**Kick-off: tracked crawler robot chassis**

We supply machine builders, who will fit this chassis into their own patrol and inspection robots. They need a remote-controlled tracked base that arrives ready to drive, with a flat lid for their equipment and a small steadied camera that the operator can aim. We plan on 100 a year.

**Work to be done**
- Carry 80 kg on the lid.
- Climb service stairs of 35 degrees with that payload, one flight at a time, and cross single kerbs of 160 mm.
- Drive at 1.5 m/s or more on level ground.
- Run for two hours of mixed patrol, mostly level, from an on-board battery. The system voltage is 48 V and the rated drive power 1,760 W in all.

**Limits**
- Site gates and the customers' vans allow 950 mm of width and 1,350 mm of length over everything that sticks out.
- The lid must lie no higher than 450 mm, so that equipment on it stays low.
- Ground clearance between the tracks: at least 95 mm.
- Mass without payload: at most 190 kg.

**Safety**
- A stop button on the machine must cut the drive and hold the loaded machine on a 35 degree slope.
- Loss of the radio signal must stop it too.
- A dead machine must be towable.

**Environment and service**
- It works outdoors in rain, mud and grit, over rough ground and rubble.
- Its wheels must follow uneven ground, so that the customers' instruments aren't shaken more than necessary.
- The customer's fitter changes a track on site with hand tools, without opening the hull.
- Customers add their own equipment, so the lid must come off without disturbing the running gear.

Processes and suppliers are open. Please come back with a layout, the load cases behind it, and a plain list of what is met and what still needs a test.

# The design

## What stairs and kerbs ask

I specify 165 kg, so the loaded machine weighs 245 kg, or 2,400 N. On 35 degrees each track pulls 245 × 9.81 × sin 35° / 2 = 690 N. At the belt cord's 106.5 mm radius that is 73 Nm per sprocket. With an allowance for track losses I design for 85 Nm.

For rough landings I take twice the loaded weight on one track, 4,800 N. That factor is my own and needs a test.

Stair nosings lie about 305 mm apart. The first and last road wheels of each track stand 640 mm apart, so the track spans two of them.

## Fitting the drive between the tracks

Two 175 mm tracks leave room for a hull 410 mm wide. Both sprockets share one axis at the rear, 179 mm up, which leaves the front free for a high idler.

| Choice | Alternative | Why it loses |
|---|---|---|
| Motors lie lengthwise on right-angle reducers | In line across the hull | Two motors with brakes take 2 × (165 + 36) = 402 mm; 395 mm is free, before any gears |
| | Upright | 179 + 80 + 165 + 36 = 460 mm, above the lid limit |
| Road wheels on sprung arms | Wheels fixed to the frame | On rubble one or two wheels carry the track, and every stone reaches the lid |
| Spring-loaded idler | Idler set by a screw | Arms at full bump free an estimated 40 mm of belt; the lugs that keep it on are 18 mm high |
| Folded tub | Frame with panels | Adds seams at the floor, where water stands |

## Torque, speed and holding

Each side has an 880 W motor and a 20:1 reducer of 90% efficiency.

- Rated: 2.8 × 20 × 0.9 = 50 Nm, at 150 rpm and 1.67 m/s.
- Peak: 6.5 × 20 × 0.9 = 117 Nm, and 110 from rest.
- Brake: 5 × 20 = 100 Nm, against 73 Nm on the slope.

The 85 Nm climb lies between rated and peak, so it suits one flight at a time.

The reducer hangs on the drive shaft, and a torque arm with a rubber bush ties it to the wall, which therefore needn't be square to the shaft. Two 6205 bearings carry the 25 mm shaft. I allow 3,000 N of belt pull, 57.5 mm outside the outer bearing's middle: 172,500 / 1,534 = 112 MPa in bending. The shaft turns under this load, so its fatigue, with the drive torque added, must still be calculated. A 5 mm doubler takes this pull from the wall into the floor.

## Keeping the belt on and clean

Two rows of lugs run on either side of the sprocket's rim and between the paired wheels. Nine separate round teeth on each face drive them, and mud falls out between the teeth. They aren't conjugate to the lugs: I estimate that a leaving tooth squeezes its lug's tip by up to 1.5 mm.

The idler spring is compressed by 43 mm: 43 × 42 N/mm = 1,800 N. The belt leaves the idler level and at 50 degrees, so its tension is 1,800 / (1 + cos 50°) = 1,100 N, equal to the peak drive pull of 117 / 0.1065. With all three arms at full bump the idler moves about 40 / 1.64 = 24 mm forward and the spring gives only 800 N, or 490 N of tension, under half the peak pull. The belt can then go slack; whether the teeth still hold it, or the spring must be longer and softer, has to be settled first, and drive and braking in that state are to be tested.

Between ramp wheel and idler the belt rises at 50 degrees, from 116 to 222 mm above the ground. A 160 mm kerb meets it there.

## Hanging the running gear

Per side, two 6 mm plates hang on two stand-off shafts. Three trailing arms with coil-over absorbers give the road wheels 47 to 55 mm of upward travel. If the whole 4,800 N landing falls on one shaft, it bends the 25 mm spigot, 112 mm away, at 352 MPa; hence 42CrMo4, which yields at about 750 MPa when quenched and tempered. Fatigue at the collar's 0.4 mm root radius is still to be worked out. Tubes across the hull tie opposite sockets together.

## Making a hundred a year

The largest wheel family is 1,200 pieces a year, in shapes that differ across the machine, so no made piece gets its own die or mould.

| Pieces | Material | Process and what it asks |
|---|---|---|
| Tub, lid, covers | S235, 2.5 and 2 mm | Laser, folds where needed, powder; open bends |
| Side plates, arms, tow lugs | S355, 6 mm | Laser; pin holes cut small, then reamed |
| Wheels, rollers, idlers, sprocket discs | 6061-T6 | Turned; most wheels pocketed from the back to save mass |
| Toothed rings | 6061-T6, hard anodised | Turned, teeth milled |
| Axles, stand-off shafts | 42CrMo4 | Turned |
| Drive shafts, hubs, pins, draw nuts | C45 | Turned; keyways milled or broached |
| Shaft sockets, cross bars | S355, S235 | Turned, sawn; seats reamed after welding |
| Housings; yokes, abutments | 6061-T6 | Turned; sawn and milled |
| Deck; battery tray and straps | 6061-T6; 5052-H32 | Laser; folded |
| Control board | FR4 | Etched and placed |

Belts, gear motors, brakes, absorbers, bearings, springs, battery, drivers and the camera gimbal are bought.

## Wiring that stops safely

All cables that we fit stay inside the hull, and none crosses a moving joint. Panel leads hang in a loop, so the rear cover can be drawn back. The stop button's closed contact feeds the main contactor and both brakes, so pressing it cuts power and applies the brakes whatever the controller does. The supply, stop, contactor and brake leads have different plugs. Gimbal and camera run on their own cells, which must be charged separately.

## Building it and changing a belt

1. Weld and coat the tub; fit shafts and gear motors.
2. Fit deck and battery, then stand-off shafts, inner rollers, plates and arms.
3. Draw the idler back, slide belt and sprocket on together from the side, fit the outer wheels, and release the idler.
4. Close covers and lid.

A belt change undoes step 3 and then repeats it, with the hull closed. For towing, the brakes' hand releases are behind the rear cover.

## Check against the brief

| Target | Verdict |
|---|---|
| 100 a year | Met: no dies or moulds for the made pieces, only jigs |
| 80 kg on the lid | Spread evenly, a strip across the lid sees 45 MPa (0.0023 N/mm² × 405² / 8, over 2.5² / 6), or 90 in a landing at twice the weight, against 235 for S235: met; concentrated loads and the lid's edge to be tested |
| 35 degree stairs | Torque met, 85 Nm against 110 from rest; an anti-tip arm is still missing; heating, and tipping with that arm, to be tested |
| 160 mm kerb | Belt shape met; climb to be tested |
| 1.5 m/s | Met: 1.67 |
| 48 V, 1,760 W | Met: 2 × 880 W |
| Two hours | 1,440 Wh allows 720 W on average; to be tested |
| Width 950 mm | Met: 852 over axle ends |
| Length 1,350 mm | Met: about 1,200, and 1,235 with the idler fully forward |
| Lid 450 mm | Met: 393 over its screws |
| Clearance 95 mm | Under the hull 107, an estimated 5 mm less with payload and less again on the softer springs asked for below, so to be checked with them. Met beside the belts: with full nuts the road wheels' axle ends would reach 5.5 mm in past each belt's edge, about 84 mm up, so the inner ends have thin nuts, 6 mm high and set with threadlocker, and stop 3 mm inside that edge |
| Mass 190 kg | To be checked: 165 specified, but piece estimates add up to 172 before the changes asked for here; weigh the first one with them |
| Stop button holds on slope | Brake torque met by calculation: 100 against 73 Nm; the tracks' grip to be tested |
| Stop on signal loss | To be tested; the controller's program isn't written. It also mixes throttle and steering, so without it the machine isn't ready to drive: it must be written before release |
| Towing | Hand releases, about 210 mm inside the rear cover's opening; reach past the motors to be tested. Two 6 mm lugs on the tub's front walls take 8 mm shackles and a sling with legs of 420 mm or more, for (190 + 80) × 9.81 × sin 35° = 1,520 N at the mass limit with payload. A leg at 30 degrees pulls its lug sideways with 760 × tan 30° = 440 N, 25 mm from the wall's edge: 46 MPa. The tracks' drag comes on top; it and the wall's hold on the lugs are to be tested |
| Rain and mud | Foam seals and a shaft seal fitted; to be tested |
| Wheels follow the ground | Met over bumps: 47 to 55 mm upward, but only 2 to 3 mm down into hollows, a miss there: the absorbers need more rebound travel and softer springs, worked out with the clearance; ride to be tested |
| Belt change on site | Hand tools, hull closed; the key's reach to the draw nut between the side plates is to be tested. A straight key from behind meets the middle absorber's upper eye, which reaches 278 mm up, against 275 under the key; a short angled key or another way in must be found |
| Lid off separately | Met: 9 screws |
| Steadied, aimed camera | Met in the dry: three-axis gimbal; ask the makers of gimbal and camera for their sealing against rain and their cells' running time, as neither is shown |

Trade-offs that I accept, except the first two:

- The centre of gravity lies an estimated 45 mm behind the middle road wheel, although battery and deck sit as far forward as they can. The empty machine may rear on steep stairs. The loaded one rears sooner, as its payload sits higher. A folding anti-tip arm is needed at the rear, sized for 35 degrees with payload; folded, it mustn't cover the stop button.
- The tracks have no finger guards. Screwed guards must cover where the belt runs onto sprocket, rollers and idler; the width limit leaves 49 mm a side.
- The drive shafts' end screws are right-handed and rely on threadlocker, which must stay off the plastic camera mount.
- The draw nut has 2 mm of wall beside its thread.
- Laser-cut and turned edges without a drawn chamfer need deburring.

## It can rear and nip, and hardly drops into hollows

Three changes asked for above aren't yet in the model that follows: the anti-tip arm, the finger guards, and absorbers with more rebound travel and softer springs. All of them hold up its release, as do the controller's program, the belt's slack at full bump and the key's way to the draw nut. For the three changes 190 − 172 = 18 kg is left. If they use it all, each sprocket needs 85 × 270 / 245 = 94 Nm to climb and 73 × 270 / 245 = 80 Nm to hold, still under 110 and 100.

design.py (build123d, millimetres) builds the pieces and their assembly, and ends with product, the parts list, where each made piece names the folder of its shop programs. Its other words: bodies: what moves as one, the first standing still; joins: how the copies of a body hold; joints: a tree, each at 0 in the pose drawn; stops: copies that meet at the end of a range; loops: pins that close a linkage; couples: gears, screws, belts and cables; followers: pushed along until they touch; rolls: how it runs on the floor; springs: their two ends; cables: drawn only; order: each copy with the way it comes from, and how far; show: about six seconds of the product at work; along: threaded on before the wire is fixed; carries: the load of its use; yearly: how many are made in a year; spec: the ratings, loads, sizes and flows of such a product; drives: what moves each axis; tools: tool points with their payload. Part 1 of 3:

FILE: design.py
"""Tracked crawler robot chassis: a steel hull between two rubber tracks on sprung arms, with a camera gimbal on its lid.

x runs across, y forward from the sprockets' axis, z up. u is measured from the middle of a track toward its edges.
"""
import math

from build123d import *


# Hull
HULL_X, BELLY, WALL_TOP = 205, 110, 387
WALL, LID_T, COVER, DOUBLER = 2.5, 2.5, 2, 5
FOAM, GASKET, TAPE_W, HEM = 1.5, 1, 30, 15  # the foam free and squeezed by a third, its width, the covers' stiffening hem
WALL_R, COVER_R = 3, 2  # inside bend radii
INNER_X = HULL_X - WALL
SEAT_X = INNER_X - DOUBLER
COVER_X = HULL_X - 1  # half the covers' width: the front one slides in between the tow lugs
LID_REAR, LID_FRONT = 69, 909
LID_Y, LID_TOP = (LID_REAR + LID_FRONT) / 2, WALL_TOP + GASKET + LID_T
TAIL_Y, PANEL_SLOPE, PANEL_L = -79, 30, 174  # the rear cover's inner face
BROW_SLOPE, BROW_L, CHIN_SLOPE = 60, 100, 65  # the front cover's inner face
SEAM = 5  # from the hull's top corners to the covers' edges
CORDS = dict(rear=(10, 3.5), front=(7, 2.4))  # sponge cords in those seams, squeezed by 30%: diameter, and centre from the cross member
SCREW_X, LID_PITCH, SIDE_PITCH = 190, 255, 345
LID_SCREWS = [LID_Y + k * LID_PITCH for k in (-1.5, -0.5, 0.5, 1.5)]
ANGLE, ANGLE_T, RAIL_HOLE = 25, 4, INNER_X - SCREW_X
LID_RAIL_L, COVER_RAIL_L, COVER_PITCH, COVER_SIDE_PITCH = 736, 150, 132, 64
PANEL_RAIL, TAIL_RAIL, CHIN_RAIL = 82, 93, 110  # each rail's middle, down its edge
TOW_R, TOW_HOLE, TOW_ENDS = 20, 12, (-40, 24)  # the tow lugs: half their width, the hole for an 8 mm shackle, and the middles of tail and eye from the front cover's inner face
MEMBER_W, MEMBER_T, MEMBER_HOLE = 45, 5, 10
RIB_W, RIB_T, RIB_L, RIB_HOLE_X = 20, 8, 380, 75
DECK_RIBS, TRAY_RIBS = (195, 565), (610, 840)  # deck and battery lie as far forward as they can, against tipping back on stairs
RIB_TOP = BELLY + WALL + RIB_T
CLEAR = {3: 3.4, 4: 4.5, 5: 5.5, 6: 6.6, 8: 9, 12: 12.5, 16: 16.5}
PITCH = {3: 0.5, 4: 0.7, 5: 0.8, 6: 1, 8: 1.25, 12: 1.75, 16: 2, 20: 2.5}

# Track and wheels
TRACK_X, TRACK_W, BELT_T, CORD, LINKS = 323, 175, 12, 7.5, 36
BAR, BLOCK = ((171, 22), (135, 11), 14), ((38, 44), (30, 32), 17)  # foot, top and height of the tread's bars and blocks
LUG, LUG_U = ((37, 42), (29, 18), 18), 36  # two rows of drive lugs inside the belt: the sprocket's rim runs between them and every pair of wheels outside them, each with 1.5 of play a side
IDLER_GAP = 0.1  # the belt is drawn just clear of the idler, which its spring presses into it
FIRST_LINK = 97  # along the cord, from where the belt meets the sprocket
SPROCKET, SPROCKET_D = (0, 179), 198
ROAD_D, RAMP_D, ROLLER_D, IDLER_D = 128, 88, 104, 160
ROAD_Z, ROAD_Y, ROAD_PITCH = BLOCK[2] + BELT_T + ROAD_D / 2, 162, 320
ROADS = [(ROAD_Y + k * ROAD_PITCH, ROAD_Z) for k in range(3)]
ROLLER_Z = 309
ROLLERS = [(111, ROLLER_Z), (404, ROLLER_Z), (806, ROLLER_Z)]
STAND_OFFS = [ROLLERS[0], ROLLERS[2]]
RAMP, IDLER = (906, 152), (966, ROLLER_Z + (ROLLER_D - IDLER_D) / 2)
WHEEL_U, WHEEL_W, WHEEL_WEB, WHEEL_LIP, WHEEL_HOLES, WHEEL_POCKET = 56, 27, 23, 2, 6, 17
# Double-row bearings: bore, outside, width, inner ring, circlip and its groove (DIN 472), axle thread, its washer (outside, bore, thickness), axle end
SMALL = dict(bore=15, d=35, w=15.9, ring=21, clip=1.5, groove=(37, 1.6), thread=12, washer=(24, 13, 2.5), tip=93)  # ISO 7089
LARGE = dict(bore=25, d=47, w=16, ring=32, clip=1.75, groove=(49.5, 1.85), thread=16, washer=(30, CLEAR[16], 8), tip=103)  # a thick washer, since the nut is smaller than the bearing's bore
ROAD_WHEEL = dict(d=ROAD_D, recess=110, bearing=SMALL, hole=17, circle=76, pocket=(48, 112))
RAMP_WHEEL = dict(d=RAMP_D, recess=68, bearing=SMALL)
TOP_ROLLER = dict(d=ROLLER_D, recess=68, bearing=LARGE, pocket=(60, 90))
MIDDLE_ROLLER = dict(TOP_ROLLER, bearing=SMALL, pocket=(48, 90))
IDLER_WHEEL = dict(d=IDLER_D, recess=136, bearing=LARGE, hole=23, circle=96, pocket=(60, 140))
BEARING_U = WHEEL_U + WHEEL_LIP
WASHER_U, LARGE_SPACER_D = BEARING_U + LARGE["w"], LARGE["ring"] - 1
SLIP, RUN, TIGHT, SEAT_GRIP = 0.02, 0.05, 0.05, 0.02  # the motors' shafts, pins, knurled spigots, the wheels' bearing seats (N7)
PLATED_SLIP = 0.04  # journals and spigots that go in by hand, before their zinc
CUT_PLAY, WELD_PLAY, SLOT_PLAY, PIN_PLAY = 0.4, 0.8, 0.6, 0.8  # laser-cut holes, holes in welded plates, the idler's slot, a pin's end play over coated plates

# Suspension
PLATE_T, ARM_U, PLATE_U = 6, 26, 34
PLATE_TOP, PLATE_LOW, LOBE_LOW, LOBE_TOP_W, LOBE_LOW_W, BOSS_R = 313, 241, 197, 114, 60, 26
ARM_REACH, ARM_DROP, ARM_PIN = 175, 131, (-99, -74)
PIVOTS = [(y + ARM_REACH, z + ARM_DROP) for y, z in ROADS[:2]] + [(904, 216)]
SHOCK_FEET = [(y + ARM_PIN[0], z + ARM_PIN[1]) for y, z in PIVOTS[:2]] + [(839, 150)]
SHOCK_L, SHOCK_SLOPES = 145, (53, 53, 50)
BUMP, DROOP = 35, 2  # stroke each way
SHOCK_SEAT, SHOCK_TUBE, SHOCK_PISTON, SHOCK_ROD = 19, 80, 10, 10
BUFFER_D, BUFFER_L = 28, 16  # rubber on the rod: it takes the last 8 of the stroke
SHOCK_SPRING = dict(d=50, wire=7.5, coils=7, length=SHOCK_L - 2 * SHOCK_SEAT)
PIVOT_D, PIVOT_HEAD, SHOCK_PIN_D, SHOCK_PIN_HEAD = 16, (27, 5), 10, (16, 4)
E_CLIPS = {PIVOT_D: (12, 23, 1.3), SHOCK_PIN_D: (8, 16, 1)}  # DIN 6799: groove, outside, thickness
TUBE_D, SPIGOT_D, BUSH_D, BUSH_L, BUSH_FLANGE = 30, 25, 20, 14, (24, 2)
TUBE_U = PLATE_U - BUSH_FLANGE[1] - 0.2
AXLE_D, INNER_TIP = 22, 84.5  # the road axles' inner ends stop inside the belt's edge, for ground clearance
STAND_U = HULL_X - TRACK_X
BAR_D, BAR_WALL, BAR_L = 42.4, 2.6, 330  # the cross bars are tubes, which telescope over their bosses and are welded where they come to lie
BOSS_D, BOSS_L, BOSS_FLANGE, BOSS_SEAT, BOSS_DRILL, BOSS_THREAD = 37, 64, (50, 6), 45, LARGE["bore"] - 0.5, 20
COLLAR_D, COLLAR_U, FLATS, FLATS_W, FLATS_U = 36, STAND_U + BOSS_FLANGE[1], 30, 18, -90

# Tensioner
RETRACT, TAKE_UP, SLIDER_D, FORK_Y = 12, 30, LARGE_SPACER_D, 1000
BLOCK_H, YOKE_U, YOKE_HALF, YOKE_BOSS, SPRING_GUIDE = 60, PLATE_U - 0.5, 17, 16, 38
ABUTMENT_T, ABUTMENT_BOSS, ABUTMENT_PITCH, ABUTMENT_DEPTH = 16, 4, 36, 18
TENSION_SPRING, TENSION_SPRING_FREE = dict(d=56, wire=8, coils=9, length=109), 152
ABUTMENT_Y = IDLER[0] - YOKE_HALF - TENSION_SPRING["length"] - ABUTMENT_T
STUD_D, STUD_L, STUD_IN, JAM_NUT_T = 12, 90, 18, 6
DRAW_L, DRAW_HEAD, DRAW_THREAD, DRAW_KEY = 90, (22, 14), 24, 12.1
DRAW_Y = ABUTMENT_Y - BUSH_FLANGE[1] - TAKE_UP  # under the draw nut's head

# Drive
TEETH, RIM_CIRCLE, TOOTH_D, TOOTH_EDGE = 9, 162, 28, 1  # round teeth stand out from both faces, each with a screw through it
TOOTH_U = 46  # their ends: with the screws' heads they pass between the rear road wheels when these rise, also while a turn bends the arm aside
SEATED = 17  # degrees from a lug's middle to the tooth that drives it
DISC_U, RING_FLANGE, RING_BORE, RING_PLAY = 10, 6, 116, 0.2
RING_T, RING_SCREW = TOOTH_U - DISC_U, 6
HUB_U, WEB_U, RING_PILOT, DISH_D = 16, 28, 3, 106
HUB_D, HUB_PILOT, HUB_BOSS, HUB_CIRCLE, HUB_SCREWS = 86, 48, 40, 70, 6
CAP_D, CAP_T = 38, 8
SHAFT_D, SHAFT_COLLAR, KEY_W, KEY_H, KEY_DEPTH, HUB_KEYWAY = 25, 31, 8, 7, 4, 15.8  # DIN 6885
MAIN = dict(bore=SHAFT_D, d=52, w=15, ring=33.6, clip=2, groove=(55, 2.15))  # 6205
HOUSING_D, HOUSING_L, HOUSING_SPIGOT, HOUSING_CIRCLE, FLANGE_D, FLANGE_T = 66, 80, 7, 90, 110, 12
MAIN_SEATS, LIP_D, SEAL_D, SEAL_W = (-1, 53), 46, 52, 7  # the seats from the wall's outer face
REDUCER_PILOT, REDUCER_CIRCLE, REDUCER_W, SLEEVE_L, INPUT_Z, REDUCER_NOSE = 70, 85, 87, 92, 50, 80  # size 50 helical-hypoid reducer
MOTOR_W, MOTOR_L, MOTOR_SHAFT, MOTOR_PILOT, MOTOR_BOLTS = 86, 165, 14, 73, 69.6  # NEMA 34
ANCHOR, TORQUE_ARM_T = (115, 160), 8  # each gear motor hangs on its shaft, and a torque arm ties it to the wall here
ANCHOR_BUSH = dict(bore=8, d=22, w=16, ring=14, length=30)
TORQUE_ARM_X = SEAT_X - ANCHOR_BUSH["length"] / 2
MOTOR_X = TORQUE_ARM_X - TORQUE_ARM_T / 2 - REDUCER_W / 2
BRAKE_D, BRAKE_L, BRAKE_CIRCLE, BRAKE_LEVER, RATIO = 84, 36, 72, (12, 56, 5), 20
SHAFT_START, SHAFT_END = MOTOR_X - SLEEVE_L / 2 + 1 - HULL_X, WEB_U - 1 - STAND_U
KEYS = [MOTOR_X - HULL_X, -STAND_U - 5]  # their middles, from the wall's outer face
KEY_L = 50
HUB_TAIL = STAND_U + MAIN_SEATS[1] + MAIN["w"]

# Electrics
DECK_X, DECK_REAR, DECK_FRONT, DECK_T = 195, DECK_RIBS[0] - 20, DECK_RIBS[1] + 20, 6
DECK_TOP = RIB_TOP + DECK_T
# Units on the deck: places, foot (x, y), case (x, y, z), screw holes
DRIVER = dict(at=[(135, 485), (-135, 485)], foot=(100, 180), case=(100, 150, 48), holes=[(x, y) for x in (-35, 35) for y in (-83, 83)])
CONVERTER = dict(at=[(0, 240)], foot=(100, 74), case=(74, 74, 32), holes=[(-44, 0), (44, 0)])
RECEIVER = dict(at=[(0, 320)], foot=(72, 30), case=(46, 30, 16), holes=[(-30, 0), (30, 0)])
CONTACTOR = dict(at=[(38, 525)], foot=(46, 78), case=(46, 50, 58), holes=[(0, -32), (0, 32)])
FUSE_BLOCK = dict(at=[(-38, 520)], foot=(46, 100), case=(46, 74, 30), holes=[(0, -44), (0, 44)])
CHOPPER = dict(at=[(-135, 345)], foot=(100, 90), case=(100, 64, 45), holes=[(x, y) for x in (-35, 35) for y in (-39, 39)])
UNITS = {"Motor driver": DRIVER, "Converter": CONVERTER, "Receiver": RECEIVER, "Contactor": CONTACTOR, "Fuse block": FUSE_BLOCK, "Brake chopper": CHOPPER}
FOOT_T, SOCKET_H = 3, 8
TIE_X, TIE_D, TIE_BAND, TIE_HOLE = 62, 10, 1.3, 13  # cable ties, screwed to the deck
TIES = [(TIE_X, 215), (-TIE_X, 215), (TIE_X, 365)]
# Terminals and sockets on top of each unit: x, y, width
DRIVER["ports"] = dict(plus=(-25, 55, 12), minus=(25, 55, 12), phases=(0, -15, 24), hall=(30, -55, 12), signal=(-30, -55, 12))
CONVERTER["ports"] = dict(plus=(-22, -20, 8), minus=(-22, 20, 8), gauge=(0, -20, 8), out=(22, 20, 10))
RECEIVER["ports"] = dict(aerial=(-12, 0, 6), out=(12, 0, 8))
CONTACTOR["ports"] = dict(feed=(0, 15, 12), load=(0, -3, 12), coil=(0, -18, 8))
FUSE_BLOCK["ports"] = dict(feed=(0, 25, 12), load=(10, -22, 12), small=(-12, -22, 8))
CHOPPER["ports"] = dict(plus=(-25, 20, 12), minus=(25, 20, 12))
BOARD_AT, BOARD_W, BOARD_L, BOARD_T, BOARD_LIFT = (0, 405), 110, 80, 1.6, 10
BOARD_HOLES = [(x, y) for x in (-50, 50) for y in (-35, 35)]
BOARD_PLUGS = dict(supply=(30, -32), receiver=(10, -32), stop=(-30, -32), coil=(20, 32), right_brake=(38, -12), left_brake=(-38, -12), right_driver=(38, 12), left_driver=(-38, 12))
BATTERY, BATTERY_Y = (340, 180, 150), sum(TRAY_RIBS) / 2
PAD_W, PAD_X, PAD_FREE, PAD_T = 40, 120, 6, 4  # the straps squeeze the pads by a third
BATTERY_PORTS = dict(plus=(-35, -55, 16), minus=(35, -55, 16), charge=(0, -55, 12))
TRAY_X, TRAY_L, TRAY_H, STRAP_W, STRAP_T = BATTERY[0] / 2 + COVER + 1, 260, 30, 30, 3
BATTERY_Z = RIB_TOP + COVER + PAD_T

# Panel: x, and the distance down its slope
GAUGE_AT, GAUGE, GAUGE_HOLE = (0, 43), (54, 34, 4), (48, 28)
FITTINGS = dict(stop=(26, 94, 22), power=(-26, 94, 19), socket=(0, 142, 24), antenna=(-42, 52, 6.35))  # with the thread's diameter
NUTTED = ("stop", "power", "antenna")
SOCKET_FLANGE, SOCKET_PITCH = (34, 3), 26
SOCKET_HOLES = [(x * SOCKET_PITCH / 2, y * SOCKET_PITCH / 2) for x in (-1, 1) for y in (-1, 1)]
ANTENNA_L = 235

# Gimbal and its mount
FOOT_Y, PAD_TAPE, FOOT_TOP, FOOT_EDGE = 183, 1, 5, 2  # the foot stands on its adhesive tape; heights from the lid
FOOT_R, LOBE_R, LOBE_ROOT, LOBE_TIP, NOTCH_R = 41, 18, (36, 6), (50, 39), 5
POST_W, POST_R, POST_RAMP = 31, 27, 22  # its back is round about the foot's middle, and a ramp runs down its front
HINGE, KNUCKLE_R, HINGE_BOLT = (-17, 40), 10, 5  # from the lid under the foot's middle
EAR_X, EAR_R, EAR_SLOPE, EAR_RIB = 33, 9, 48, 4
EAR_WINDOW, SLOT_END = (5, 20), 11.5  # up the bracket's back from the hinge: the window in each ear, and the end of the slot between them
LEAN = (-45.5, 97.5)  # the bracket's swing, from the post to where the gimbal lies back on the rear cover
HINGE_NUT = (8, 4.7)  # ISO 4032 M5, sunk in the right ear
KNOB_D, KNOB_NECK, KNOB_T = 27, 3, 9
SHELF, SHELF_T, SHELF_Z, SHELF_SKIRT = (58, 10, 66), 5, 23, (3, 11)  # its width and both ends, from the hinge; the skirt down each side
CAMERA_THREAD, CAMERA_SCREW_L, CAMERA_SCREW_HEAD = (6.35, 1.27), 12, (18, 6)  # 1/4-20 UNC, ISO 1222
GIMBAL, GIMBAL_SCREW = (45, 96), 50  # where its axes meet, from the hinge and the shelf; its screw, from the hinge
GIMBAL_R, GIMBAL_GAP = 16, 0.1

UP = (Align.CENTER, Align.CENTER, Align.MIN)
DOWN = (Align.CENTER, Align.CENTER, Align.MAX)
POINT = 0.3  # depth of a drill's point, in diameters


# ---------------------------------------------------------------- outlines

def polar(at, length, degrees):
    return at[0] + length * math.cos(math.radians(degrees)), at[1] + length * math.sin(math.radians(degrees))


def ring_of(diameter, count, start=0):
    return [polar((0, 0), diameter / 2, start + 360 * k / count) for k in range(count)]


def relative(point, origin):
    return point[0] - origin[0], point[1] - origin[1]


SHOCK_HEADS = [polar(foot, SHOCK_L, 180 - slope) for foot, slope in zip(SHOCK_FEET, SHOCK_SLOPES)]
NOSE = (TAIL_Y, WALL_TOP - PANEL_L * math.sin(math.radians(PANEL_SLOPE)))
SHOULDER = polar(NOSE, PANEL_L, PANEL_SLOPE)
BROW = (2 * LID_Y - SHOULDER[0], WALL_TOP)
BEAK = polar(BROW, BROW_L, -BROW_SLOPE)
CHIN_L = (BEAK[1] - BELLY) / math.sin(math.radians(CHIN_SLOPE))
CHIN = polar(BEAK, -CHIN_L, CHIN_SLOPE)
# The faces of the covers that lie on a rail: the upper corner, the way down the edge, the outward normal, the rail's middle
EDGES = dict(panel=(SHOULDER, 180 + PANEL_SLOPE, 90 + PANEL_SLOPE, PANEL_RAIL), tail=(NOSE, 270, 180, TAIL_RAIL), chin=(BEAK, 180 + CHIN_SLOPE, CHIN_SLOPE - 90, CHIN_RAIL))
COVER_SCREWS = {edge: [middle + k * COVER_PITCH / 2 for k in ((1,) if edge == "tail" else (-1, 1))] for edge, (*_, middle) in EDGES.items()}


def on_edge(edge, down, out=0):
    corner, way, normal, _ = EDGES[edge]
    return polar(polar(corner, down, way), out, normal)


def edge_plane(edge, x, down, out=COVER):
    """A plane on a cover's outer face."""
    return Plane((x, *on_edge(edge, down, out)), x_dir=(1, 0, 0), z_dir=(0, *polar((0, 0), 1, EDGES[edge][2])))


def inset(corners, gaps):
    """An anticlockwise outline, with the edge that leaves each corner moved in by its gap."""
    normals = [math.atan2(b[1] - a[1], b[0] - a[0]) + math.pi / 2 for a, b in zip(corners, corners[1:] + corners[:1])]
    moved = []
    for k, (y, z) in enumerate(corners):
        a, b, before, after = normals[k - 1], normals[k], gaps[k - 1], gaps[k]
        moved.append((y + (before * math.sin(b) - after * math.sin(a)) / math.sin(b - a), z + (after * math.cos(a) - before * math.cos(b)) / math.sin(b - a)))
    return moved


def wall_outline():
    tail, chin, *upper = inset([(TAIL_Y, BELLY), CHIN, BEAK, BROW, SHOULDER, NOSE], [0, GASKET, GASKET, 0, GASKET, GASKET])
    knee = polar(chin, 7, CHIN_SLOPE)  # the edge leaves the bend square
    return [tail, chin, (chin[0], knee[1]), knee, *upper]


HEM_Z = BELLY - GASKET
HEM_FRONT = CHIN[0] - GASKET / math.tan(math.radians(CHIN_SLOPE))
REAR_SECTION = [(TAIL_Y + HEM, HEM_Z), (TAIL_Y, HEM_Z), NOSE, on_edge("panel", SEAM)]
FRONT_SECTION = [polar(BROW, SEAM, -BROW_SLOPE), BEAK, (HEM_FRONT, HEM_Z), (HEM_FRONT - HEM, HEM_Z)]


def drive_holes(play):
    """Bearing housing, its four screws, the torque arm's screw and the rear boss, as (y, z, diameter)."""
    screws = [(SPROCKET[0] + y, SPROCKET[1] + z, CLEAR[8]) for y, z in ring_of(HOUSING_CIRCLE, 4, 45)]
    return [(*SPROCKET, HOUSING_D + play), *screws, (*ANCHOR, CLEAR[8]), (*STAND_OFFS[0], BOSS_D + play)]


LID_SIDE_SCREWS = [(LID_Y + k * SIDE_PITCH, WALL_TOP - RAIL_HOLE) for k in (-1, 0, 1)]
COVER_SIDE_SCREWS = [on_edge(edge, EDGES[edge][3] + k * COVER_SIDE_PITCH / 2, -GASKET - RAIL_HOLE) for edge in EDGES for k in ((-1, 1) if edge == "chin" else (1,))]
LID_HOLES = [(x, y) for x in (-SCREW_X, SCREW_X) for y in LID_SCREWS] + [(0, LID_SCREWS[-1])]


def wall_holes():
    return drive_holes(CUT_PLAY) + [(*STAND_OFFS[1], BOSS_D + CUT_PLAY)] + [(*at, CLEAR[5]) for at in LID_SIDE_SCREWS + COVER_SIDE_SCREWS]


def wraps(circles):
    """A band drawn anticlockwise round circles (centre, radius): each one's centre, radius, first angle and angle of wrap."""
    leave = [math.degrees(math.atan2(b[1] - a[1], b[0] - a[0]) - math.acos((ra - rb) / math.dist(a, b))) for (a, ra), (b, rb) in zip(circles, circles[1:] + circles[:1])]
    return [(centre, r, leave[k - 1], (leave[k] - leave[k - 1]) % 360) for k, (centre, r) in enumerate(circles)]


def band(circles):
    """The face inside that band."""
    arcs = wraps(circles)
    with BuildSketch() as sketch:
        with BuildLine():
            for (centre, r, first, wrap), (to, to_r, to_first, _) in zip(arcs, arcs[1:] + arcs[:1]):
                CenterArc(centre, r, first, wrap)
                Line(polar(centre, r, first + wrap), polar(to, to_r, to_first))
        make_face()
    return sketch.sketch


def belt_circles(offset):
    wheels = [(SPROCKET, SPROCKET_D), (ROADS[0], ROAD_D), (ROADS[2], ROAD_D), (RAMP, RAMP_D), (IDLER, IDLER_D + 2 * IDLER_GAP), (ROLLERS[0], ROLLER_D)]
    return [(centre, d / 2 + offset) for centre, d in wheels]


def link_stations():
    """Each link's point on the belt's cord, and the direction of the outward normal there."""
    arcs, runs = wraps(belt_circles(CORD)), []
    for (centre, r, first, wrap), (to, to_r, to_first, _) in zip(arcs, arcs[1:] + arcs[:1]):
        runs.append((centre, r, first, wrap, r * math.radians(wrap), math.dist(polar(centre, r, first + wrap), polar(to, to_r, to_first))))
    loop, stations = sum(bent + straight for *_, bent, straight in runs), []
    for k in range(LINKS):
        s = (FIRST_LINK + k * loop / LINKS) % loop
        for centre, r, first, wrap, bent, straight in runs:
            if s <= bent + straight:
                normal = first + wrap * min(s / bent, 1)
                stations.append((polar(polar(centre, r, normal), max(s - bent, 0), normal + 90), normal))
                break
            s -= bent + straight
    return stations


def eased(corners):
    """Corners (diameter, z) or (diameter, z, chamfer) of a turned outline, as points with the chamfers cut."""
    points = []
    for k, (d, z, *chamfer) in enumerate(corners):
        if not chamfer:
            points.append((d, z))
            continue
        for other in (corners[k - 1], corners[(k + 1) % len(corners)]):
            share = chamfer[0] / math.hypot((other[0] - d) / 2, other[1] - z)
            points.append((d + (other[0] - d) * share, z + (other[1] - z) * share))
    return points


def section(corners):
    """Half the section of a round piece, to be revolved about z."""
    with BuildSketch(Plane.XZ) as sketch:
        with BuildLine():
            Polyline([(d / 2, z) for d, z in eased(corners)], close=True)
        make_face()
    return sketch.sketch


def tapped_end(thread, depth, face, way):
    """Corners of a blind tapped hole, from the drill's point out to the face; way is +1 if it opens toward +z."""
    core, floor = round(thread - PITCH[thread], 1), depth + 3 * PITCH[thread]
    return [(0, face - way * (floor + POINT * core)), (core, face - way * floor), (core, face - way * depth), (thread, face - way * depth), (thread, face)]


def threaded_end(bearing):
    """Corners of an axle's end, from its journal to its tip: a relief inside the bearing, then the thread, which centres the washer."""
    journal, thread, end = bearing["bore"] - PLATED_SLIP, bearing["thread"], WASHER_U - 3
    root = thread - 1.5 * PITCH[thread]
    return [(journal, end, 0.5), (root, end), (root, end + 4), (thread, end + 4), (thread, bearing["tip"], 1.5), (0, bearing["tip"])]


def both_ends(half, other=None):
    return [(d, -z, *chamfer) for d, z, *chamfer in (other or half)[::-1]] + half


def bent_strip(points, thickness, radius):
    """The section of a bent sheet whose one face runs through the points, with the metal on its left."""
    ways = [math.degrees(math.atan2(b[1] - a[1], b[0] - a[0])) for a, b in zip(points, points[1:])]
    turns = [0, *((b - a + 180) % 360 - 180 for a, b in zip(ways, ways[1:])), 0]
    other = [polar(p, thickness / math.cos(math.radians(t / 2)), w + 90 + t / 2) for p, w, t in zip(points, ways[:1] + ways, turns)]
    with BuildSketch() as sketch:
        with BuildLine():
            Polyline(points + other[::-1], close=True)
        make_face()
        for near, far, turn in list(zip(points, other, turns))[1:-1]:
            for corner, r in ((near, radius + thickness * (turn > 0)), (far, radius + thickness * (turn < 0))):
                fillet(sketch.vertices().sort_by_distance((*corner, 0))[0], r)
    return sketch.sketch


# ---------------------------------------------------------------- hull

def make_tub():
    with BuildPart() as tub:
        shape = bent_strip([(-HULL_X, WALL_TOP), (-HULL_X, BELLY), (HULL_X, BELLY), (HULL_X, WALL_TOP)], WALL, WALL_R)
        extrude(Plane.XZ * shape, amount=BEAK[0] + 1, both=True)
        with BuildSketch(Plane.YZ) as wall:
            Polygon(*wall_outline(), align=None)
            fillet([wall.vertices().sort_by_distance((*corner, 0))[0] for corner in (NOSE, BEAK)], COVER_R - GASKET)
            for y, z, d in wall_holes():
                with Locations((y, z)):
                    Circle(d / 2, mode=Mode.SUBTRACT)
        extrude(amount=HULL_X + 1, both=True, mode=Mode.INTERSECT)
    return tub.part


def make_drive_doubler():
    """It stands on the tub's bend and takes the belt's pull into the floor. Its heel runs back to the wall's edge, under the rear cover's rail."""
    rear, low, front = SPROCKET[0] - 46, BELLY + WALL + WALL_R, STAND_OFFS[0][0] + 32
    heel, rail_end = on_edge("tail", TAIL_RAIL + COVER_RAIL_L / 2, -GASKET)
    with BuildPart() as doubler:
        with BuildSketch() as outline:
            Polygon((heel, low), (front, low), (front, ROLLER_Z + 32), (front - 60, ROLLER_Z + 32), (rear, rail_end + 96), (rear, rail_end), (heel, rail_end), align=None)
            fillet(outline.vertices().filter_by(lambda v: v.Y > SPROCKET[1]), 12)
            fillet(outline.vertices().sort_by_distance((rear, rail_end, 0))[0], DOUBLER)
        extrude(amount=DOUBLER)
        for y, z, d in drive_holes(WELD_PLAY):
            with Locations((y, z)):
                Hole(d / 2)
    return doubler.part


def make_tow_lug():
    """It lies on the wall, which the front cover's rail backs there, and its eye stands out ahead of that cover."""
    tail, eye = [on_edge("chin", CHIN_RAIL, out) for out in TOW_ENDS]
    with BuildPart() as lug:
        extrude(band([(tail, TOW_R), (eye, TOW_R)]), amount=PLATE_T, dir=(0, 0, 1))
        with Locations(eye):
            Hole(TOW_HOLE / 2)
    return lug.part


def make_floor_rib():
    with BuildPart() as rib:
        Box(RIB_L, RIB_W, RIB_T, align=UP)
        with GridLocations(2 * RIB_HOLE_X, 0, 2, 1):
            Hole(6 / 2)
    return rib.part


def make_cross_member():
    with BuildPart() as member:
        Box(2 * INNER_X, MEMBER_W, MEMBER_T, align=DOWN)
        with Locations((0, -MEMBER_HOLE)), GridLocations(SCREW_X, 0, 3, 1):
            Hole(5 / 2)
    return member.part


def rail_holes(cover_pitch, side_pitch, sides):
    """Where a rail is tapped M5 along its length: in the leg under the cover, and in the leg on the wall."""
    return [-cover_pitch / 2, cover_pitch / 2], [(k - (sides - 1) / 2) * side_pitch for k in range(sides)]


LID_RAIL_HOLES, COVER_RAIL_HOLES = rail_holes(LID_PITCH, SIDE_PITCH, 3), rail_holes(COVER_PITCH, COVER_SIDE_PITCH, 2)


def rail(length, holes):
    with BuildPart() as angle:
        with BuildSketch():
            Rectangle(ANGLE, ANGLE_T, align=Align.MIN)
            Rectangle(ANGLE_T, ANGLE, align=Align.MIN)
        extrude(amount=length / 2, both=True)
        with Locations(*[Plane((RAIL_HOLE, 0, z), z_dir=(0, -1, 0)) for z in holes[0]], *[Plane((0, RAIL_HOLE, z), z_dir=(-1, 0, 0)) for z in holes[1]]):
            Hole(5 / 2, ANGLE_T)
    return angle.part


def make_lid_rail():
    return rail(LID_RAIL_L, LID_RAIL_HOLES)


def make_cover_rail():
    return rail(COVER_RAIL_L, COVER_RAIL_HOLES)


def make_lid():
    with BuildPart() as lid:
        with BuildSketch():
            with Locations((0, LID_Y)):
                RectangleRounded(2 * HULL_X, LID_FRONT - LID_REAR, 2)
        extrude(amount=LID_T)
        with Locations(*LID_HOLES):
            Hole(CLEAR[5] / 2)
    return lid.part


def make_lid_gasket():
    with BuildPart() as gasket:
        with BuildSketch():
            with Locations((0, LID_Y)):
                RectangleRounded(2 * HULL_X, 3 * LID_PITCH + 2 * MEMBER_HOLE + MEMBER_W, 2)
                RectangleRounded(2 * (INNER_X - ANGLE), 3 * LID_PITCH + 2 * MEMBER_HOLE - MEMBER_W, 5, mode=Mode.SUBTRACT)
        extrude(amount=FOAM)
        with Locations(*LID_HOLES):
            Hole(CLEAR[5] / 2)
    return gasket.part


def make_rear_cover():
    with BuildPart() as cover:
        extrude(Plane.YZ * bent_strip(REAR_SECTION, COVER, COVER_R), amount=COVER_X, both=True)
        with Locations(*[edge_plane(edge, x, down) for edge in ("panel", "tail") for down in COVER_SCREWS[edge] for x in (-SCREW_X, SCREW_X)]):
            Hole(CLEAR[5] / 2, COVER)
        for x, down, thread in FITTINGS.values():
            with Locations(edge_plane("panel", x, down)):
                Hole((thread + CUT_PLAY) / 2, COVER)
        with Locations(edge_plane("panel", *FITTINGS["socket"][:2])), Locations(*SOCKET_HOLES):
            Hole(CLEAR[3] / 2, COVER)
        with BuildSketch(edge_plane("panel", *GAUGE_AT)):
            Rectangle(GAUGE_HOLE[0] + CUT_PLAY, GAUGE_HOLE[1] + CUT_PLAY)
        extrude(amount=-COVER, mode=Mode.SUBTRACT)
    return cover.part


def make_front_cover():
    with BuildPart() as cover:
        extrude(Plane.YZ * bent_strip(FRONT_SECTION, COVER, COVER_R), amount=COVER_X, both=True)
        with Locations(*[edge_plane("chin", x, down) for down in COVER_SCREWS["chin"] for x in (-SCREW_X, SCREW_X)]):
            Hole(CLEAR[5] / 2, COVER)
    return cover.part


def make_cover_gasket(points, edges):
    """Foam tape down both sides of a cover and across its hem."""
    with BuildPart() as gasket:
        extrude(Plane.YZ * bent_strip(points[::-1], FOAM, COVER_R - FOAM), amount=COVER_X, both=True)
        with Locations((0, LID_Y, BELLY + TAPE_W - HEM)):
            Box(2 * (COVER_X - TAPE_W), 2 * BEAK[0], WALL_TOP, align=UP, mode=Mode.SUBTRACT)
        with Locations(*[edge_plane(edge, x, down, 0) for edge in edges for down in COVER_SCREWS[edge] for x in (-SCREW_X, SCREW_X)]):
            Hole(CLEAR[5] / 2, FOAM)
    return gasket.part


def make_seam_cord(d):
    with BuildPart() as cord:
        Cylinder(d / 2, 2 * INNER_X)
    return cord.part


def make_cross_bar():
    with BuildPart() as bar:
        Cylinder(BAR_D / 2, BAR_L)
        Hole(BAR_D / 2 - BAR_WALL)
    return bar.part


def shaft_boss_outline():
    """z = 0 is the wall's outer face. The seat is reamed and the thread tapped after welding."""
    flange, face = BOSS_FLANGE
    seat, floor = LARGE["bore"], face - BOSS_SEAT
    outside = [(BOSS_THREAD, -BOSS_L), (BOSS_D, -BOSS_L, 1.5), (BOSS_D, 0), (flange, 0), (flange, face, 0.5)]
    return outside + [(seat, face, 1), (seat, floor), (BOSS_DRILL, floor), (BOSS_THREAD, floor - POINT * (BOSS_DRILL - BOSS_THREAD))]


def make_shaft_boss():
    with BuildPart() as boss:
        revolve(section(shaft_boss_outline()), Axis.Z)
    return boss.part


# ---------------------------------------------------------------- suspension

def stand_off_outline():
    """Its spigot takes the bending in the boss's reamed seat, and the stud behind it only draws the collar onto the boss's bare face."""
    journal, root = LARGE["bore"] - PLATED_SLIP, BOSS_THREAD - 1.5 * PITCH[BOSS_THREAD]
    tip, spigot, step = STAND_U - BOSS_L + 1, COLLAR_U - BOSS_SEAT + 3, -WHEEL_U - WHEEL_W - 1
    stud = [(0, tip), (BOSS_THREAD, tip, 2), (BOSS_THREAD, spigot - 5), (root, spigot - 5), (root, spigot), (journal, spigot, 1), (journal, COLLAR_U, 0.8)]
    collar = [(COLLAR_D, COLLAR_U), (COLLAR_D, step), (LARGE_SPACER_D, step), (LARGE_SPACER_D, -WASHER_U, 0.5), (journal, -WASHER_U)]  # the tool leaves R0.4 in each root
    return stud + collar + threaded_end(LARGE)


def make_stand_off_shaft():
    with BuildPart() as shaft:
        revolve(section(stand_off_outline()), Axis.Z)
        with Locations((0, 0, FLATS_U - FLATS_W / 2)), GridLocations(0, FLATS + COLLAR_D, 1, 2):  # spanner flats
            Box(COLLAR_D, COLLAR_D, FLATS_W, mode=Mode.SUBTRACT)
    return shaft.part


def make_side_plate():
    lobes = [(y + dy, z) for y, _ in PIVOTS[:2] for dy, z in ((-LOBE_TOP_W / 2, PLATE_LOW), (-LOBE_LOW_W / 2, LOBE_LOW), (LOBE_LOW_W / 2, LOBE_LOW), (LOBE_TOP_W / 2, PLATE_LOW))]
    heel = (SHOCK_HEADS[0][0] - 14, SHOCK_HEADS[0][1] - 16)
    with BuildPart() as plate:
        with BuildSketch() as outline:
            Polygon((ROLLERS[0][0] - 16, PLATE_TOP), (ROLLERS[0][0] - 16, PLATE_TOP - 24), heel, *lobes, (ROLLERS[2][0], PLATE_LOW), (PIVOTS[2][0], PIVOTS[2][1] - BOSS_R - 6),
                    (FORK_Y, IDLER[1] - BOSS_R), (FORK_Y, PLATE_TOP), align=None)
            with Locations(*ROLLERS):
                Circle(BOSS_R)
            fillet(outline.vertices().filter_by(lambda v: v.Y < PLATE_TOP + 1 and v.X > heel[0] - 1), 12)
            with Locations((FORK_Y, IDLER[1])):  # the idler's fork, which ends short of the belt's lugs
                SlotOverall(2 * (FORK_Y - IDLER[0] + RETRACT) + SLIDER_D, SLIDER_D + SLOT_PLAY, mode=Mode.SUBTRACT)
        extrude(amount=PLATE_T)
        with Locations(*STAND_OFFS):
            Hole((LARGE["bore"] + CUT_PLAY) / 2)
        with Locations(ROLLERS[1]):
            Hole((SMALL["bore"] + CUT_PLAY) / 2)
        with Locations(*PIVOTS):
            Hole(PIVOT_D / 2)
        with Locations(*SHOCK_HEADS):
            Hole(SHOCK_PIN_D / 2)
        with Locations((ABUTMENT_Y + ABUTMENT_T / 2, IDLER[1])), GridLocations(0, ABUTMENT_PITCH, 1, 2):
            Hole(CLEAR[8] / 2)
    return plate.part


def arm(bosses, axles, pin):
    with BuildPart() as plate:
        extrude(band(bosses), amount=PLATE_T, dir=(0, 0, 1))
        Hole(SPIGOT_D / 2)
        with Locations(*axles):
            Hole((SMALL["bore"] + CUT_PLAY) / 2)
        with Locations(pin):
            Hole(SHOCK_PIN_D / 2)
    return plate.part


def make_swing_arm():
    axle = (-ARM_REACH, -ARM_DROP)
    return arm([((0, 0), 24), (axle, 20)], [axle], ARM_PIN)


def make_front_arm():
    road, ramp, pin = (relative(at, PIVOTS[2]) for at in (ROADS[2], RAMP, SHOCK_FEET[2]))
    return arm([((0, 0), 24), (pin, 16), (road, 20), (ramp, 17)], [road, ramp], pin)


def pivot_tube_outline():
    """Its spigots are knurled, and bite into the arm's plates."""
    return both_ends([(TUBE_D, ARM_U), (SPIGOT_D + TIGHT, ARM_U), (SPIGOT_D + TIGHT, TUBE_U, 0.5), (BUSH_D, TUBE_U, 0.5)])


def pin_outline(d, head, grip):
    """A headed pin with an E-clip's groove; z = 0 is under the head."""
    groove, _, clip = E_CLIPS[d]
    near, far = grip + PIN_PLAY, grip + PIN_PLAY + clip + 0.05
    return [(0, -head[1]), (head[0], -head[1], 1.5), (head[0], 0), (d - RUN, 0), (d - RUN, near), (groove, near), (groove, far), (d - RUN, far), (d - RUN, grip + 5.5, 1), (0, grip + 5.5)]


def axle_outline(bearing, shoulder=None, inner_tip=None):
    middle = [(AXLE_D, shoulder), (bearing["bore"] - PLATED_SLIP, shoulder)] if shoulder else []
    inner = dict(bearing, tip=inner_tip or bearing["tip"])
    return both_ends(middle + threaded_end(bearing), middle + threaded_end(inner))


def sleeve_outline(outside, bore, length, edge=0.3):
    return [(bore, 0, edge), (outside, 0, edge), (outside, length, edge), (bore, length, edge)]


def wheel_outline(d, recess, bearing, **holes):
    groove, groove_w = bearing["groove"]
    seat, tight, lip = WHEEL_LIP + bearing["w"], bearing["d"] - SEAT_GRIP, bearing["d"] - 5
    bore = [(tight, WHEEL_WEB, 0.5), (tight, seat + groove_w), (groove, seat + groove_w), (groove, seat), (tight, seat), (tight, WHEEL_LIP), (lip, WHEEL_LIP), (lip, 0)]
    return [(d, 0, 1.5), (d, WHEEL_W, 1.5), (recess, WHEEL_W, 1), (recess, WHEEL_WEB)] + bore


OUTLINES = {
    "pivot tube": pivot_tube_outline(),
    "pivot pin": pin_outline(PIVOT_D, PIVOT_HEAD, 2 * (PLATE_U + PLATE_T)),
    "upper absorber pin": pin_outline(SHOCK_PIN_D, SHOCK_PIN_HEAD, 2 * (PLATE_U + PLATE_T)),
    "lower absorber pin": pin_outline(SHOCK_PIN_D, SHOCK_PIN_HEAD, 2 * (ARM_U + PLATE_T)),
    "road axle": axle_outline(SMALL, ARM_U, INNER_TIP),
    "roller axle": axle_outline(SMALL, PLATE_U),
    "idler axle": axle_outline(LARGE),
    "arm spacer": sleeve_outline(SMALL["ring"], SMALL["bore"] + 0.1, BEARING_U - ARM_U - PLATE_T),
    "small spacer": sleeve_outline(SMALL["ring"], SMALL["bore"] + 0.1, BEARING_U - PLATE_U - PLATE_T),
    "large spacer": sleeve_outline(LARGE_SPACER_D, LARGE["bore"] + 0.1, BEARING_U - PLATE_U - PLATE_T),
    "large washer": sleeve_outline(*LARGE["washer"]),
    "frame spacer": sleeve_outline(LARGE_SPACER_D, LARGE["bore"] + 0.1, 2 * PLATE_U),
    "slider": sleeve_outline(SLIDER_D, LARGE["bore"] + 0.1, BEARING_U - YOKE_U),
    "reducer spacer": sleeve_outline(33, SHAFT_D + 0.1, HULL_X + MAIN_SEATS[0] - MOTOR_X - SLEEVE_L / 2),
}


def turned(name):
    with BuildPart() as piece:
        revolve(section(OUTLINES[name]), Axis.Z)
    return piece.part


def make_pivot_tube():
    return turned("pivot tube")


def make_pivot_pin():
    return turned("pivot pin")


def make_upper_absorber_pin():
    return turned("upper absorber pin")


def make_lower_absorber_pin():
    return turned("lower absorber pin")


def make_road_axle():
    return turned("road axle")


def make_roller_axle():
    return turned("roller axle")


def make_idler_axle():
    return turned("idler axle")


def make_arm_spacer():
    return turned("arm spacer")


def make_small_spacer():
    return turned("small spacer")


def make_large_spacer():
    return turned("large spacer")


def make_frame_spacer():
    return turned("frame spacer")


def make_slider():
    return turned("slider")


def make_large_washer():
    return turned("large washer")


def wheel(sizes):
    with BuildPart() as disc:
        revolve(section(wheel_outline(**sizes)), Axis.Z)
        if "pocket" in sizes:
            boss, rim = sizes["pocket"]
            with BuildSketch():  # the pocket in its back
                Circle(rim / 2)
                Circle(boss / 2, mode=Mode.SUBTRACT)
            extrude(amount=WHEEL_POCKET, mode=Mode.SUBTRACT)
        if "hole" in sizes:
            with PolarLocations(sizes["circle"] / 2, WHEEL_HOLES, 90):
                Hole(sizes["hole"] / 2)
    return disc.part


def make_road_wheel():
    return wheel(ROAD_WHEEL)


def make_ramp_wheel():
    return wheel(RAMP_WHEEL)


def make_top_roller():
    return wheel(TOP_ROLLER)


def make_middle_roller():
    return wheel(MIDDLE_ROLLER)


def make_idler():
    return wheel(IDLER_WHEEL)


def make_yoke():  # z runs back from the idler's axle to the boss that guides the spring
    with BuildPart() as yoke:
        Box(2 * YOKE_U, BLOCK_H, 2 * YOKE_HALF)
        Cylinder(SPRING_GUIDE / 2, YOKE_HALF + YOKE_BOSS, align=UP)
        Cylinder(STUD_D / 2, YOKE_HALF + YOKE_BOSS, align=UP, mode=Mode.SUBTRACT)
        with Locations(Plane.YZ):
            Hole(LARGE["bore"] / 2)
    return yoke.part


def make_abutment():
    with BuildPart() as block:
        Box(2 * PLATE_U, BLOCK_H, ABUTMENT_T, align=UP)
        Cylinder(SPRING_GUIDE / 2, ABUTMENT_T + ABUTMENT_BOSS, align=UP)
        Hole(BUSH_D / 2)
        screw_hole = revolve(section([*tapped_end(8, ABUTMENT_DEPTH, 0, 1), (0, 0)]), Axis.Z, mode=Mode.PRIVATE)
        with Locations(*[Plane((x * PLATE_U, y * ABUTMENT_PITCH / 2, ABUTMENT_T / 2), z_dir=(x, 0, 0)) for x in (-1, 1) for y in (-1, 1)]):
            add(screw_hole, mode=Mode.SUBTRACT)
    return block.part


def draw_nut_outline():
    """z = 0 is under the head. The barrel slides in the abutment's bush, and is tapped at its front end only."""
    head, high = DRAW_HEAD
    outside = [(CLEAR[STUD_D], -high), (head, -high, 1), (head, 0), (PIVOT_D - RUN, 0), (PIVOT_D - RUN, DRAW_L, 0.5)]
    return outside + [(STUD_D, DRAW_L), (STUD_D, DRAW_L - DRAW_THREAD), (CLEAR[STUD_D], DRAW_L - DRAW_THREAD)]


def make_draw_nut():
    with BuildPart() as nut:
        revolve(section(draw_nut_outline()), Axis.Z)
        with BuildSketch(Plane.XY.offset(-DRAW_HEAD[1])):
            RegularPolygon(DRAW_KEY / 2, 6, major_radius=False)
        extrude(amount=DRAW_HEAD[1] - 3, mode=Mode.SUBTRACT)
    return nut.part


# ---------------------------------------------------------------- drive

def housing_outline():
    groove, groove_w = MAIN["groove"]
    first, lip, pilot = MAIN_SEATS[0], MAIN_SEATS[1] + MAIN["w"], HOUSING_D - 0.1
    outside = [(pilot, -HOUSING_SPIGOT, 0.5), (pilot, 0), (FLANGE_D, 0, 0.5), (FLANGE_D, FLANGE_T, 1), (HOUSING_D, FLANGE_T), (HOUSING_D, HOUSING_L, 1)]
    bore = [(SEAL_D, HOUSING_L, 0.5), (SEAL_D, HOUSING_L - SEAL_W), (LIP_D, HOUSING_L - SEAL_W), (LIP_D, lip), (MAIN["d"], lip), (MAIN["d"], first), (groove, first), (groove, first - groove_w), (MAIN["d"], first - groove_w), (MAIN["d"], -HOUSING_SPIGOT, 1)]
    return outside + bore


def make_bearing_housing():
    with BuildPart() as housing:
        revolve(section(housing_outline()), Axis.Z)
        with PolarLocations(HOUSING_CIRCLE / 2, 4, 45):
            Hole(8 / 2)
    return housing.part


def make_reducer_spacer():  # between the inner bearing and the reducer's hollow output
    return turned("reducer spacer")


def make_torque_arm():  # its origin is on the drive shaft
    eye = relative(ANCHOR, SPROCKET)
    with BuildPart() as plate:
        extrude(band([((0, 0), REDUCER_CIRCLE / 2 + 11), (eye, 19)]), amount=TORQUE_ARM_T, dir=(0, 0, 1))
        Hole((REDUCER_PILOT + CUT_PLAY) / 2)
        with PolarLocations(REDUCER_CIRCLE / 2, 4, 45):
            Hole(CLEAR[8] / 2)
        with Locations(eye):
            Hole(ANCHOR_BUSH["d"] / 2)
    return plate.part


SHAFT_TAP = 20


def drive_shaft_outline():
    slip, seat = SHAFT_D - PLATED_SLIP, SHAFT_D + 0.01  # k5 under the bearings
    a, b, w = *MAIN_SEATS, MAIN["w"]
    inner = [*tapped_end(8, SHAFT_TAP, SHAFT_START, -1), (slip, SHAFT_START, 1), (slip, a - 1), (seat, a), (seat, a + w)]
    outer = [(seat, b), (seat, b + w - 1), (slip, b + w), (slip, SHAFT_END, 1)]
    return inner + [(SHAFT_COLLAR, a + w), (SHAFT_COLLAR, b)] + outer + tapped_end(8, SHAFT_TAP, SHAFT_END, 1)[::-1]


def make_drive_shaft():
    with BuildPart() as shaft:
        revolve(section(drive_shaft_outline()), Axis.Z)
        with BuildSketch(Plane.YZ.offset(SHAFT_D / 2 - KEY_DEPTH)):
            with Locations(*[(0, z) for z in KEYS]):
                SlotOverall(KEY_L, KEY_W, rotation=90)
        extrude(amount=KEY_H, mode=Mode.SUBTRACT)
    return shaft.part


def hub_outline():
    pilot = HUB_PILOT - RUN
    return [(SHAFT_D, HUB_TAIL, 0.5), (HUB_BOSS, HUB_TAIL, 0.5), (HUB_BOSS, 0), (HUB_D, 0, 0.5), (HUB_D, HUB_U, 0.5), (pilot, HUB_U), (pilot, WEB_U, 0.5), (SHAFT_D, WEB_U, 0.5)]


def make_sprocket_hub():
    with BuildPart() as hub:
        revolve(section(hub_outline()), Axis.Z)
        with PolarLocations(HUB_CIRCLE / 2, HUB_SCREWS):
            Hole(8 / 2)
        Box(HUB_KEYWAY, KEY_W, -2 * HUB_TAIL, align=(Align.MIN, Align.CENTER, Align.CENTER), mode=Mode.SUBTRACT)
    return hub.part

def disc_outline():
    """The belt rides on its rim, and a toothed ring sits on a pilot on each face."""
    pilot, back = RING_BORE - RING_PLAY, -DISC_U - RING_PILOT
    outside = [(pilot, back, 0.5), (pilot, -DISC_U), (SPROCKET_D, -DISC_U, 1), (SPROCKET_D, DISC_U, 1), (pilot, DISC_U), (pilot, WEB_U, 1)]
    return outside + [(HUB_PILOT, WEB_U, 0.5), (HUB_PILOT, HUB_U, 0.5), (DISH_D, HUB_U), (DISH_D, back, 0.5)]


def make_sprocket_disc():
    with BuildPart() as disc:
        revolve(section(disc_outline()), Axis.Z)
        with PolarLocations(HUB_CIRCLE / 2, HUB_SCREWS):
            Hole(CLEAR[8] / 2)
        with PolarLocations(RIM_CIRCLE / 2, TEETH):
            Hole(RING_SCREW / 2)
    return disc.part


def ring_flange_outline():
    return sleeve_outline(SPROCKET_D, RING_BORE, RING_FLANGE, 1)


def make_toothed_ring():
    """Its flange carries the belt beside the disc and guides one row of lugs. Its nine round teeth drive that row, and mud falls out between them."""
    with BuildPart() as ring:
        revolve(section(ring_flange_outline()), Axis.Z)
        with Locations((0, 0, RING_FLANGE)), PolarLocations(RIM_CIRCLE / 2, TEETH):
            Cylinder(TOOTH_D / 2, RING_T - RING_FLANGE, align=UP)
        chamfer(ring.edges().group_by(Axis.Z)[-1], TOOTH_EDGE)
        with PolarLocations(RIM_CIRCLE / 2, TEETH):
            Hole(CLEAR[RING_SCREW] / 2)
    return ring.part


COUNTERSINK = 2.24 * 8  # ISO 10642 M8
OUTLINES["hub cap"] = [(CLEAR[8], 0), (CAP_D, 0, 0.5), (CAP_D, CAP_T, 1), (COUNTERSINK, CAP_T), (CLEAR[8], CAP_T - (COUNTERSINK - CLEAR[8]) / 2)]


def make_hub_cap():
    return turned("hub cap")


# ---------------------------------------------------------------- deck, battery mount and board

def deck_threads():
    """Tapped holes of the deck: (x, y, thread)."""
    units = [(ax + x, ay + y, 4) for unit in UNITS.values() for ax, ay in unit["at"] for x, y in unit["holes"]]
    return units + [(x + math.copysign(TIE_HOLE, x), y, 4) for x, y in TIES] + [(BOARD_AT[0] + x, BOARD_AT[1] + y, 3) for x, y in BOARD_HOLES]


def make_deck():  # the drivers' heat sink as well
    with BuildPart() as deck:
        with BuildSketch():
            with Locations((0, (DECK_REAR + DECK_FRONT) / 2)):
                RectangleRounded(2 * DECK_X - 6, DECK_FRONT - DECK_REAR, 10)
        extrude(amount=DECK_T)
        with Locations(*[(x, y) for x in (-RIB_HOLE_X, RIB_HOLE_X) for y in DECK_RIBS]):
            Hole(CLEAR[6] / 2)
        for x, y, thread in deck_threads():
            with Locations((x, y)):
                Hole(thread / 2)
    return deck.part


TRAY_SECTION = [(-TRAY_X, TRAY_H), (-TRAY_X, 0), (TRAY_X, 0), (TRAY_X, TRAY_H)]
STRAP_LEG, STRAP_H, STRAP_HOLE = BATTERY[1] / 2 + 0.5, BATTERY[2] + PAD_T, BATTERY_Y - TRAY_RIBS[0]
STRAP_SECTION = [(-TRAY_L / 2, 0), (-STRAP_LEG, 0), (-STRAP_LEG, STRAP_H), (STRAP_LEG, STRAP_H), (STRAP_LEG, 0), (TRAY_L / 2, 0)]


def make_battery_tray():
    with BuildPart() as tray:
        extrude(Plane.XZ * bent_strip(TRAY_SECTION, COVER, COVER_R), amount=TRAY_L / 2, both=True)
        with GridLocations(2 * RIB_HOLE_X, 2 * STRAP_HOLE, 2, 2):
            Hole(CLEAR[6] / 2)
    return tray.part


def make_battery_strap():
    with BuildPart() as strap:
        extrude(Plane.YZ * bent_strip(STRAP_SECTION, STRAP_T, WALL_R), amount=STRAP_W / 2, both=True)
        with GridLocations(0, 2 * STRAP_HOLE, 1, 2):
            Hole(CLEAR[6] / 2)
    return strap.part


def make_battery_pad():
    with BuildPart() as pad:
        with BuildSketch():
            RectangleRounded(PAD_W, BATTERY[1], 5)
        extrude(amount=PAD_FREE)
    return pad.part


def make_control_board():
    with BuildPart() as board:
        Box(BOARD_W, BOARD_L, BOARD_T, align=UP)
        with Locations(*BOARD_HOLES):
            Hole(3.2 / 2)
    return board.part


# ---------------------------------------------------------------- bought units

def make_track():
    def lug(foot, top, height, base, way):
        sunk = 4  # below the belt's face, for the links that lie on a wheel
        wide, long = (min(f + (f - t) * sunk / height, TRACK_W - 1) for f, t in zip(foot, top))
        with BuildPart() as solid:
            with Locations(Location((base - way * sunk, 0, 0), -90 * way)):
                Wedge(long, sunk + height, wide, (long - top[1]) / 2, (wide - top[0]) / 2, (long + top[1]) / 2, (wide + top[0]) / 2, align=(Align.CENTER, Align.MIN, Align.CENTER))
        return solid.part

    link = [lug(*BAR, BELT_T - CORD, 1), lug(*BLOCK, BELT_T - CORD, 1), *[Pos(0, 0, u) * lug(*LUG, -CORD, -1) for u in (-LUG_U, LUG_U)]]
    with BuildPart() as track:
        extrude(band(belt_circles(BELT_T)) - band(belt_circles(0)), amount=TRACK_W / 2, both=True)
        for feature in link:
            with Locations(*[Location((*at, 0), normal) for at, normal in link_stations()]):
                add(feature)
    return track.part


def revolved(corners):
    with BuildPart() as piece:
        revolve(section(corners), Axis.Z)
    return piece.part


def make_inner_ring(bearing):
    return revolved(sleeve_outline(bearing["ring"], bearing["bore"], bearing["w"]))


def make_outer_ring(bearing):  # with its balls and seals
    d, w, seal, land = bearing["d"], bearing["w"], bearing["ring"] + 0.1, bearing["d"] - 6
    return revolved([(seal, 0.4), (land, 0.4), (land, 0), (d, 0, 0.5), (d, w, 0.5), (land, w), (land, w - 0.4), (seal, w - 0.4)])


def make_circlip(bearing):
    with BuildPart() as clip:
        with BuildSketch():
            Circle(bearing["groove"][0] / 2)
            Circle(bearing["d"] / 2 - 2.5, mode=Mode.SUBTRACT)
            Rectangle(bearing["d"], 6, align=(Align.MIN, Align.CENTER), mode=Mode.SUBTRACT)
        extrude(amount=bearing["clip"])
    return clip.part


def make_e_clip(groove, outside, thickness):
    with BuildPart() as clip:
        with BuildSketch():
            Circle(outside / 2)
            Circle(groove / 2, mode=Mode.SUBTRACT)
            Rectangle(outside, 0.84 * groove, align=(Align.MIN, Align.CENTER), mode=Mode.SUBTRACT)
        extrude(amount=thickness)
    return clip.part


def make_bush():  # z = 0 is under the flange
    return revolved([(PIVOT_D, -BUSH_L), (BUSH_D, -BUSH_L, 0.5), (BUSH_D, 0), (BUSH_FLANGE[0], 0), BUSH_FLANGE, (PIVOT_D, BUSH_FLANGE[1])])


def make_anchor_bush():  # rubber bonded between two steel sleeves
    bush = ANCHOR_BUSH
    return revolved(both_ends([(bush["d"], bush["w"] / 2, 0.5), (bush["ring"], bush["w"] / 2), (bush["ring"], bush["length"] / 2), (bush["bore"] + 0.1, bush["length"] / 2)]))


def make_shaft_seal():
    return revolved([(HUB_BOSS, 2), (HUB_BOSS + 4, 0), (SEAL_D, 0, 0.5), (SEAL_D, SEAL_W), (HUB_BOSS, SEAL_W)])


def make_key():
    with BuildPart() as key:
        with BuildSketch(Plane.YZ.offset(SHAFT_D / 2 - KEY_DEPTH)):
            SlotOverall(KEY_L, KEY_W, rotation=90)
        extrude(amount=KEY_H)
    return key.part


def shock_end(corners, width):
    """One end of an absorber, from its eye at the origin along z; the eye's bushes fill the width between two plates."""
    with BuildPart() as end:
        revolve(section(corners), Axis.Z)
        with Locations(Plane.YZ):
            Cylinder(12, 22)
            Cylinder(8, width - 0.4)
            Hole(SHOCK_PIN_D / 2)
    return end.part


def spring_seat(guide):
    d, inside = SHOCK_SPRING["d"], SHOCK_SPRING["d"] - 2 * SHOCK_SPRING["wire"] - 1
    return [(0, 0), (18, 0), (18, SHOCK_SEAT - 5), (d, SHOCK_SEAT - 4), (d, SHOCK_SEAT), (inside, SHOCK_SEAT), (inside, SHOCK_SEAT + guide)]


GLAND, ROD_GUIDE = SHOCK_TUBE - 7, 3


def make_absorber_body():
    floor = GLAND - DROOP - SHOCK_PISTON - BUMP  # the piston gets there only with the buffer squeezed to half
    bore = [(SHOCK_ROD + 0.1, SHOCK_TUBE), (SHOCK_ROD + 0.1, GLAND), (24.1, GLAND), (24.1, floor), (0, floor)]
    return shock_end(spring_seat(4) + [(30, SHOCK_SEAT + 4), (30, SHOCK_TUBE, 1)] + bore, 2 * PLATE_U)


def make_absorber_rod():
    piston = SHOCK_L - GLAND + DROOP
    return shock_end(spring_seat(ROD_GUIDE) + [(SHOCK_ROD, SHOCK_SEAT + ROD_GUIDE), (SHOCK_ROD, piston), (24, piston), (24, piston + SHOCK_PISTON), (0, piston + SHOCK_PISTON)], 2 * ARM_U)


def make_absorber_buffer():
    return revolved([(SHOCK_ROD, 0), (BUFFER_D, 0), (BUFFER_D, BUFFER_L, 4), (SHOCK_ROD, BUFFER_L)])


def make_spring(d, wire, coils, length):
    with BuildPart() as spring:
        with BuildLine() as coil:
            Helix(length / (coils + 1), length, (d - wire) / 2)
        with BuildSketch(Plane(coil.line @ 0, z_dir=coil.line % 0)):
            Circle(wire / 2)
        sweep(path=coil.line, is_frenet=True)
        Box(2 * d, 2 * d, length, align=UP, mode=Mode.INTERSECT)  # ground ends
    return spring.part


PINION_D, GEAR_D, MOTOR_SHAFT_L, MOTOR_TAP = 24, 75, 30, 12
MOTOR_HOLES = [(x * MOTOR_BOLTS / 2, y * MOTOR_BOLTS / 2) for x in (-1, 1) for y in (-1, 1)]
INPUT_AXIS = Plane((0, REDUCER_NOSE, INPUT_Z), x_dir=(1, 0, 0), z_dir=(0, 1, 0))  # on the motor's face
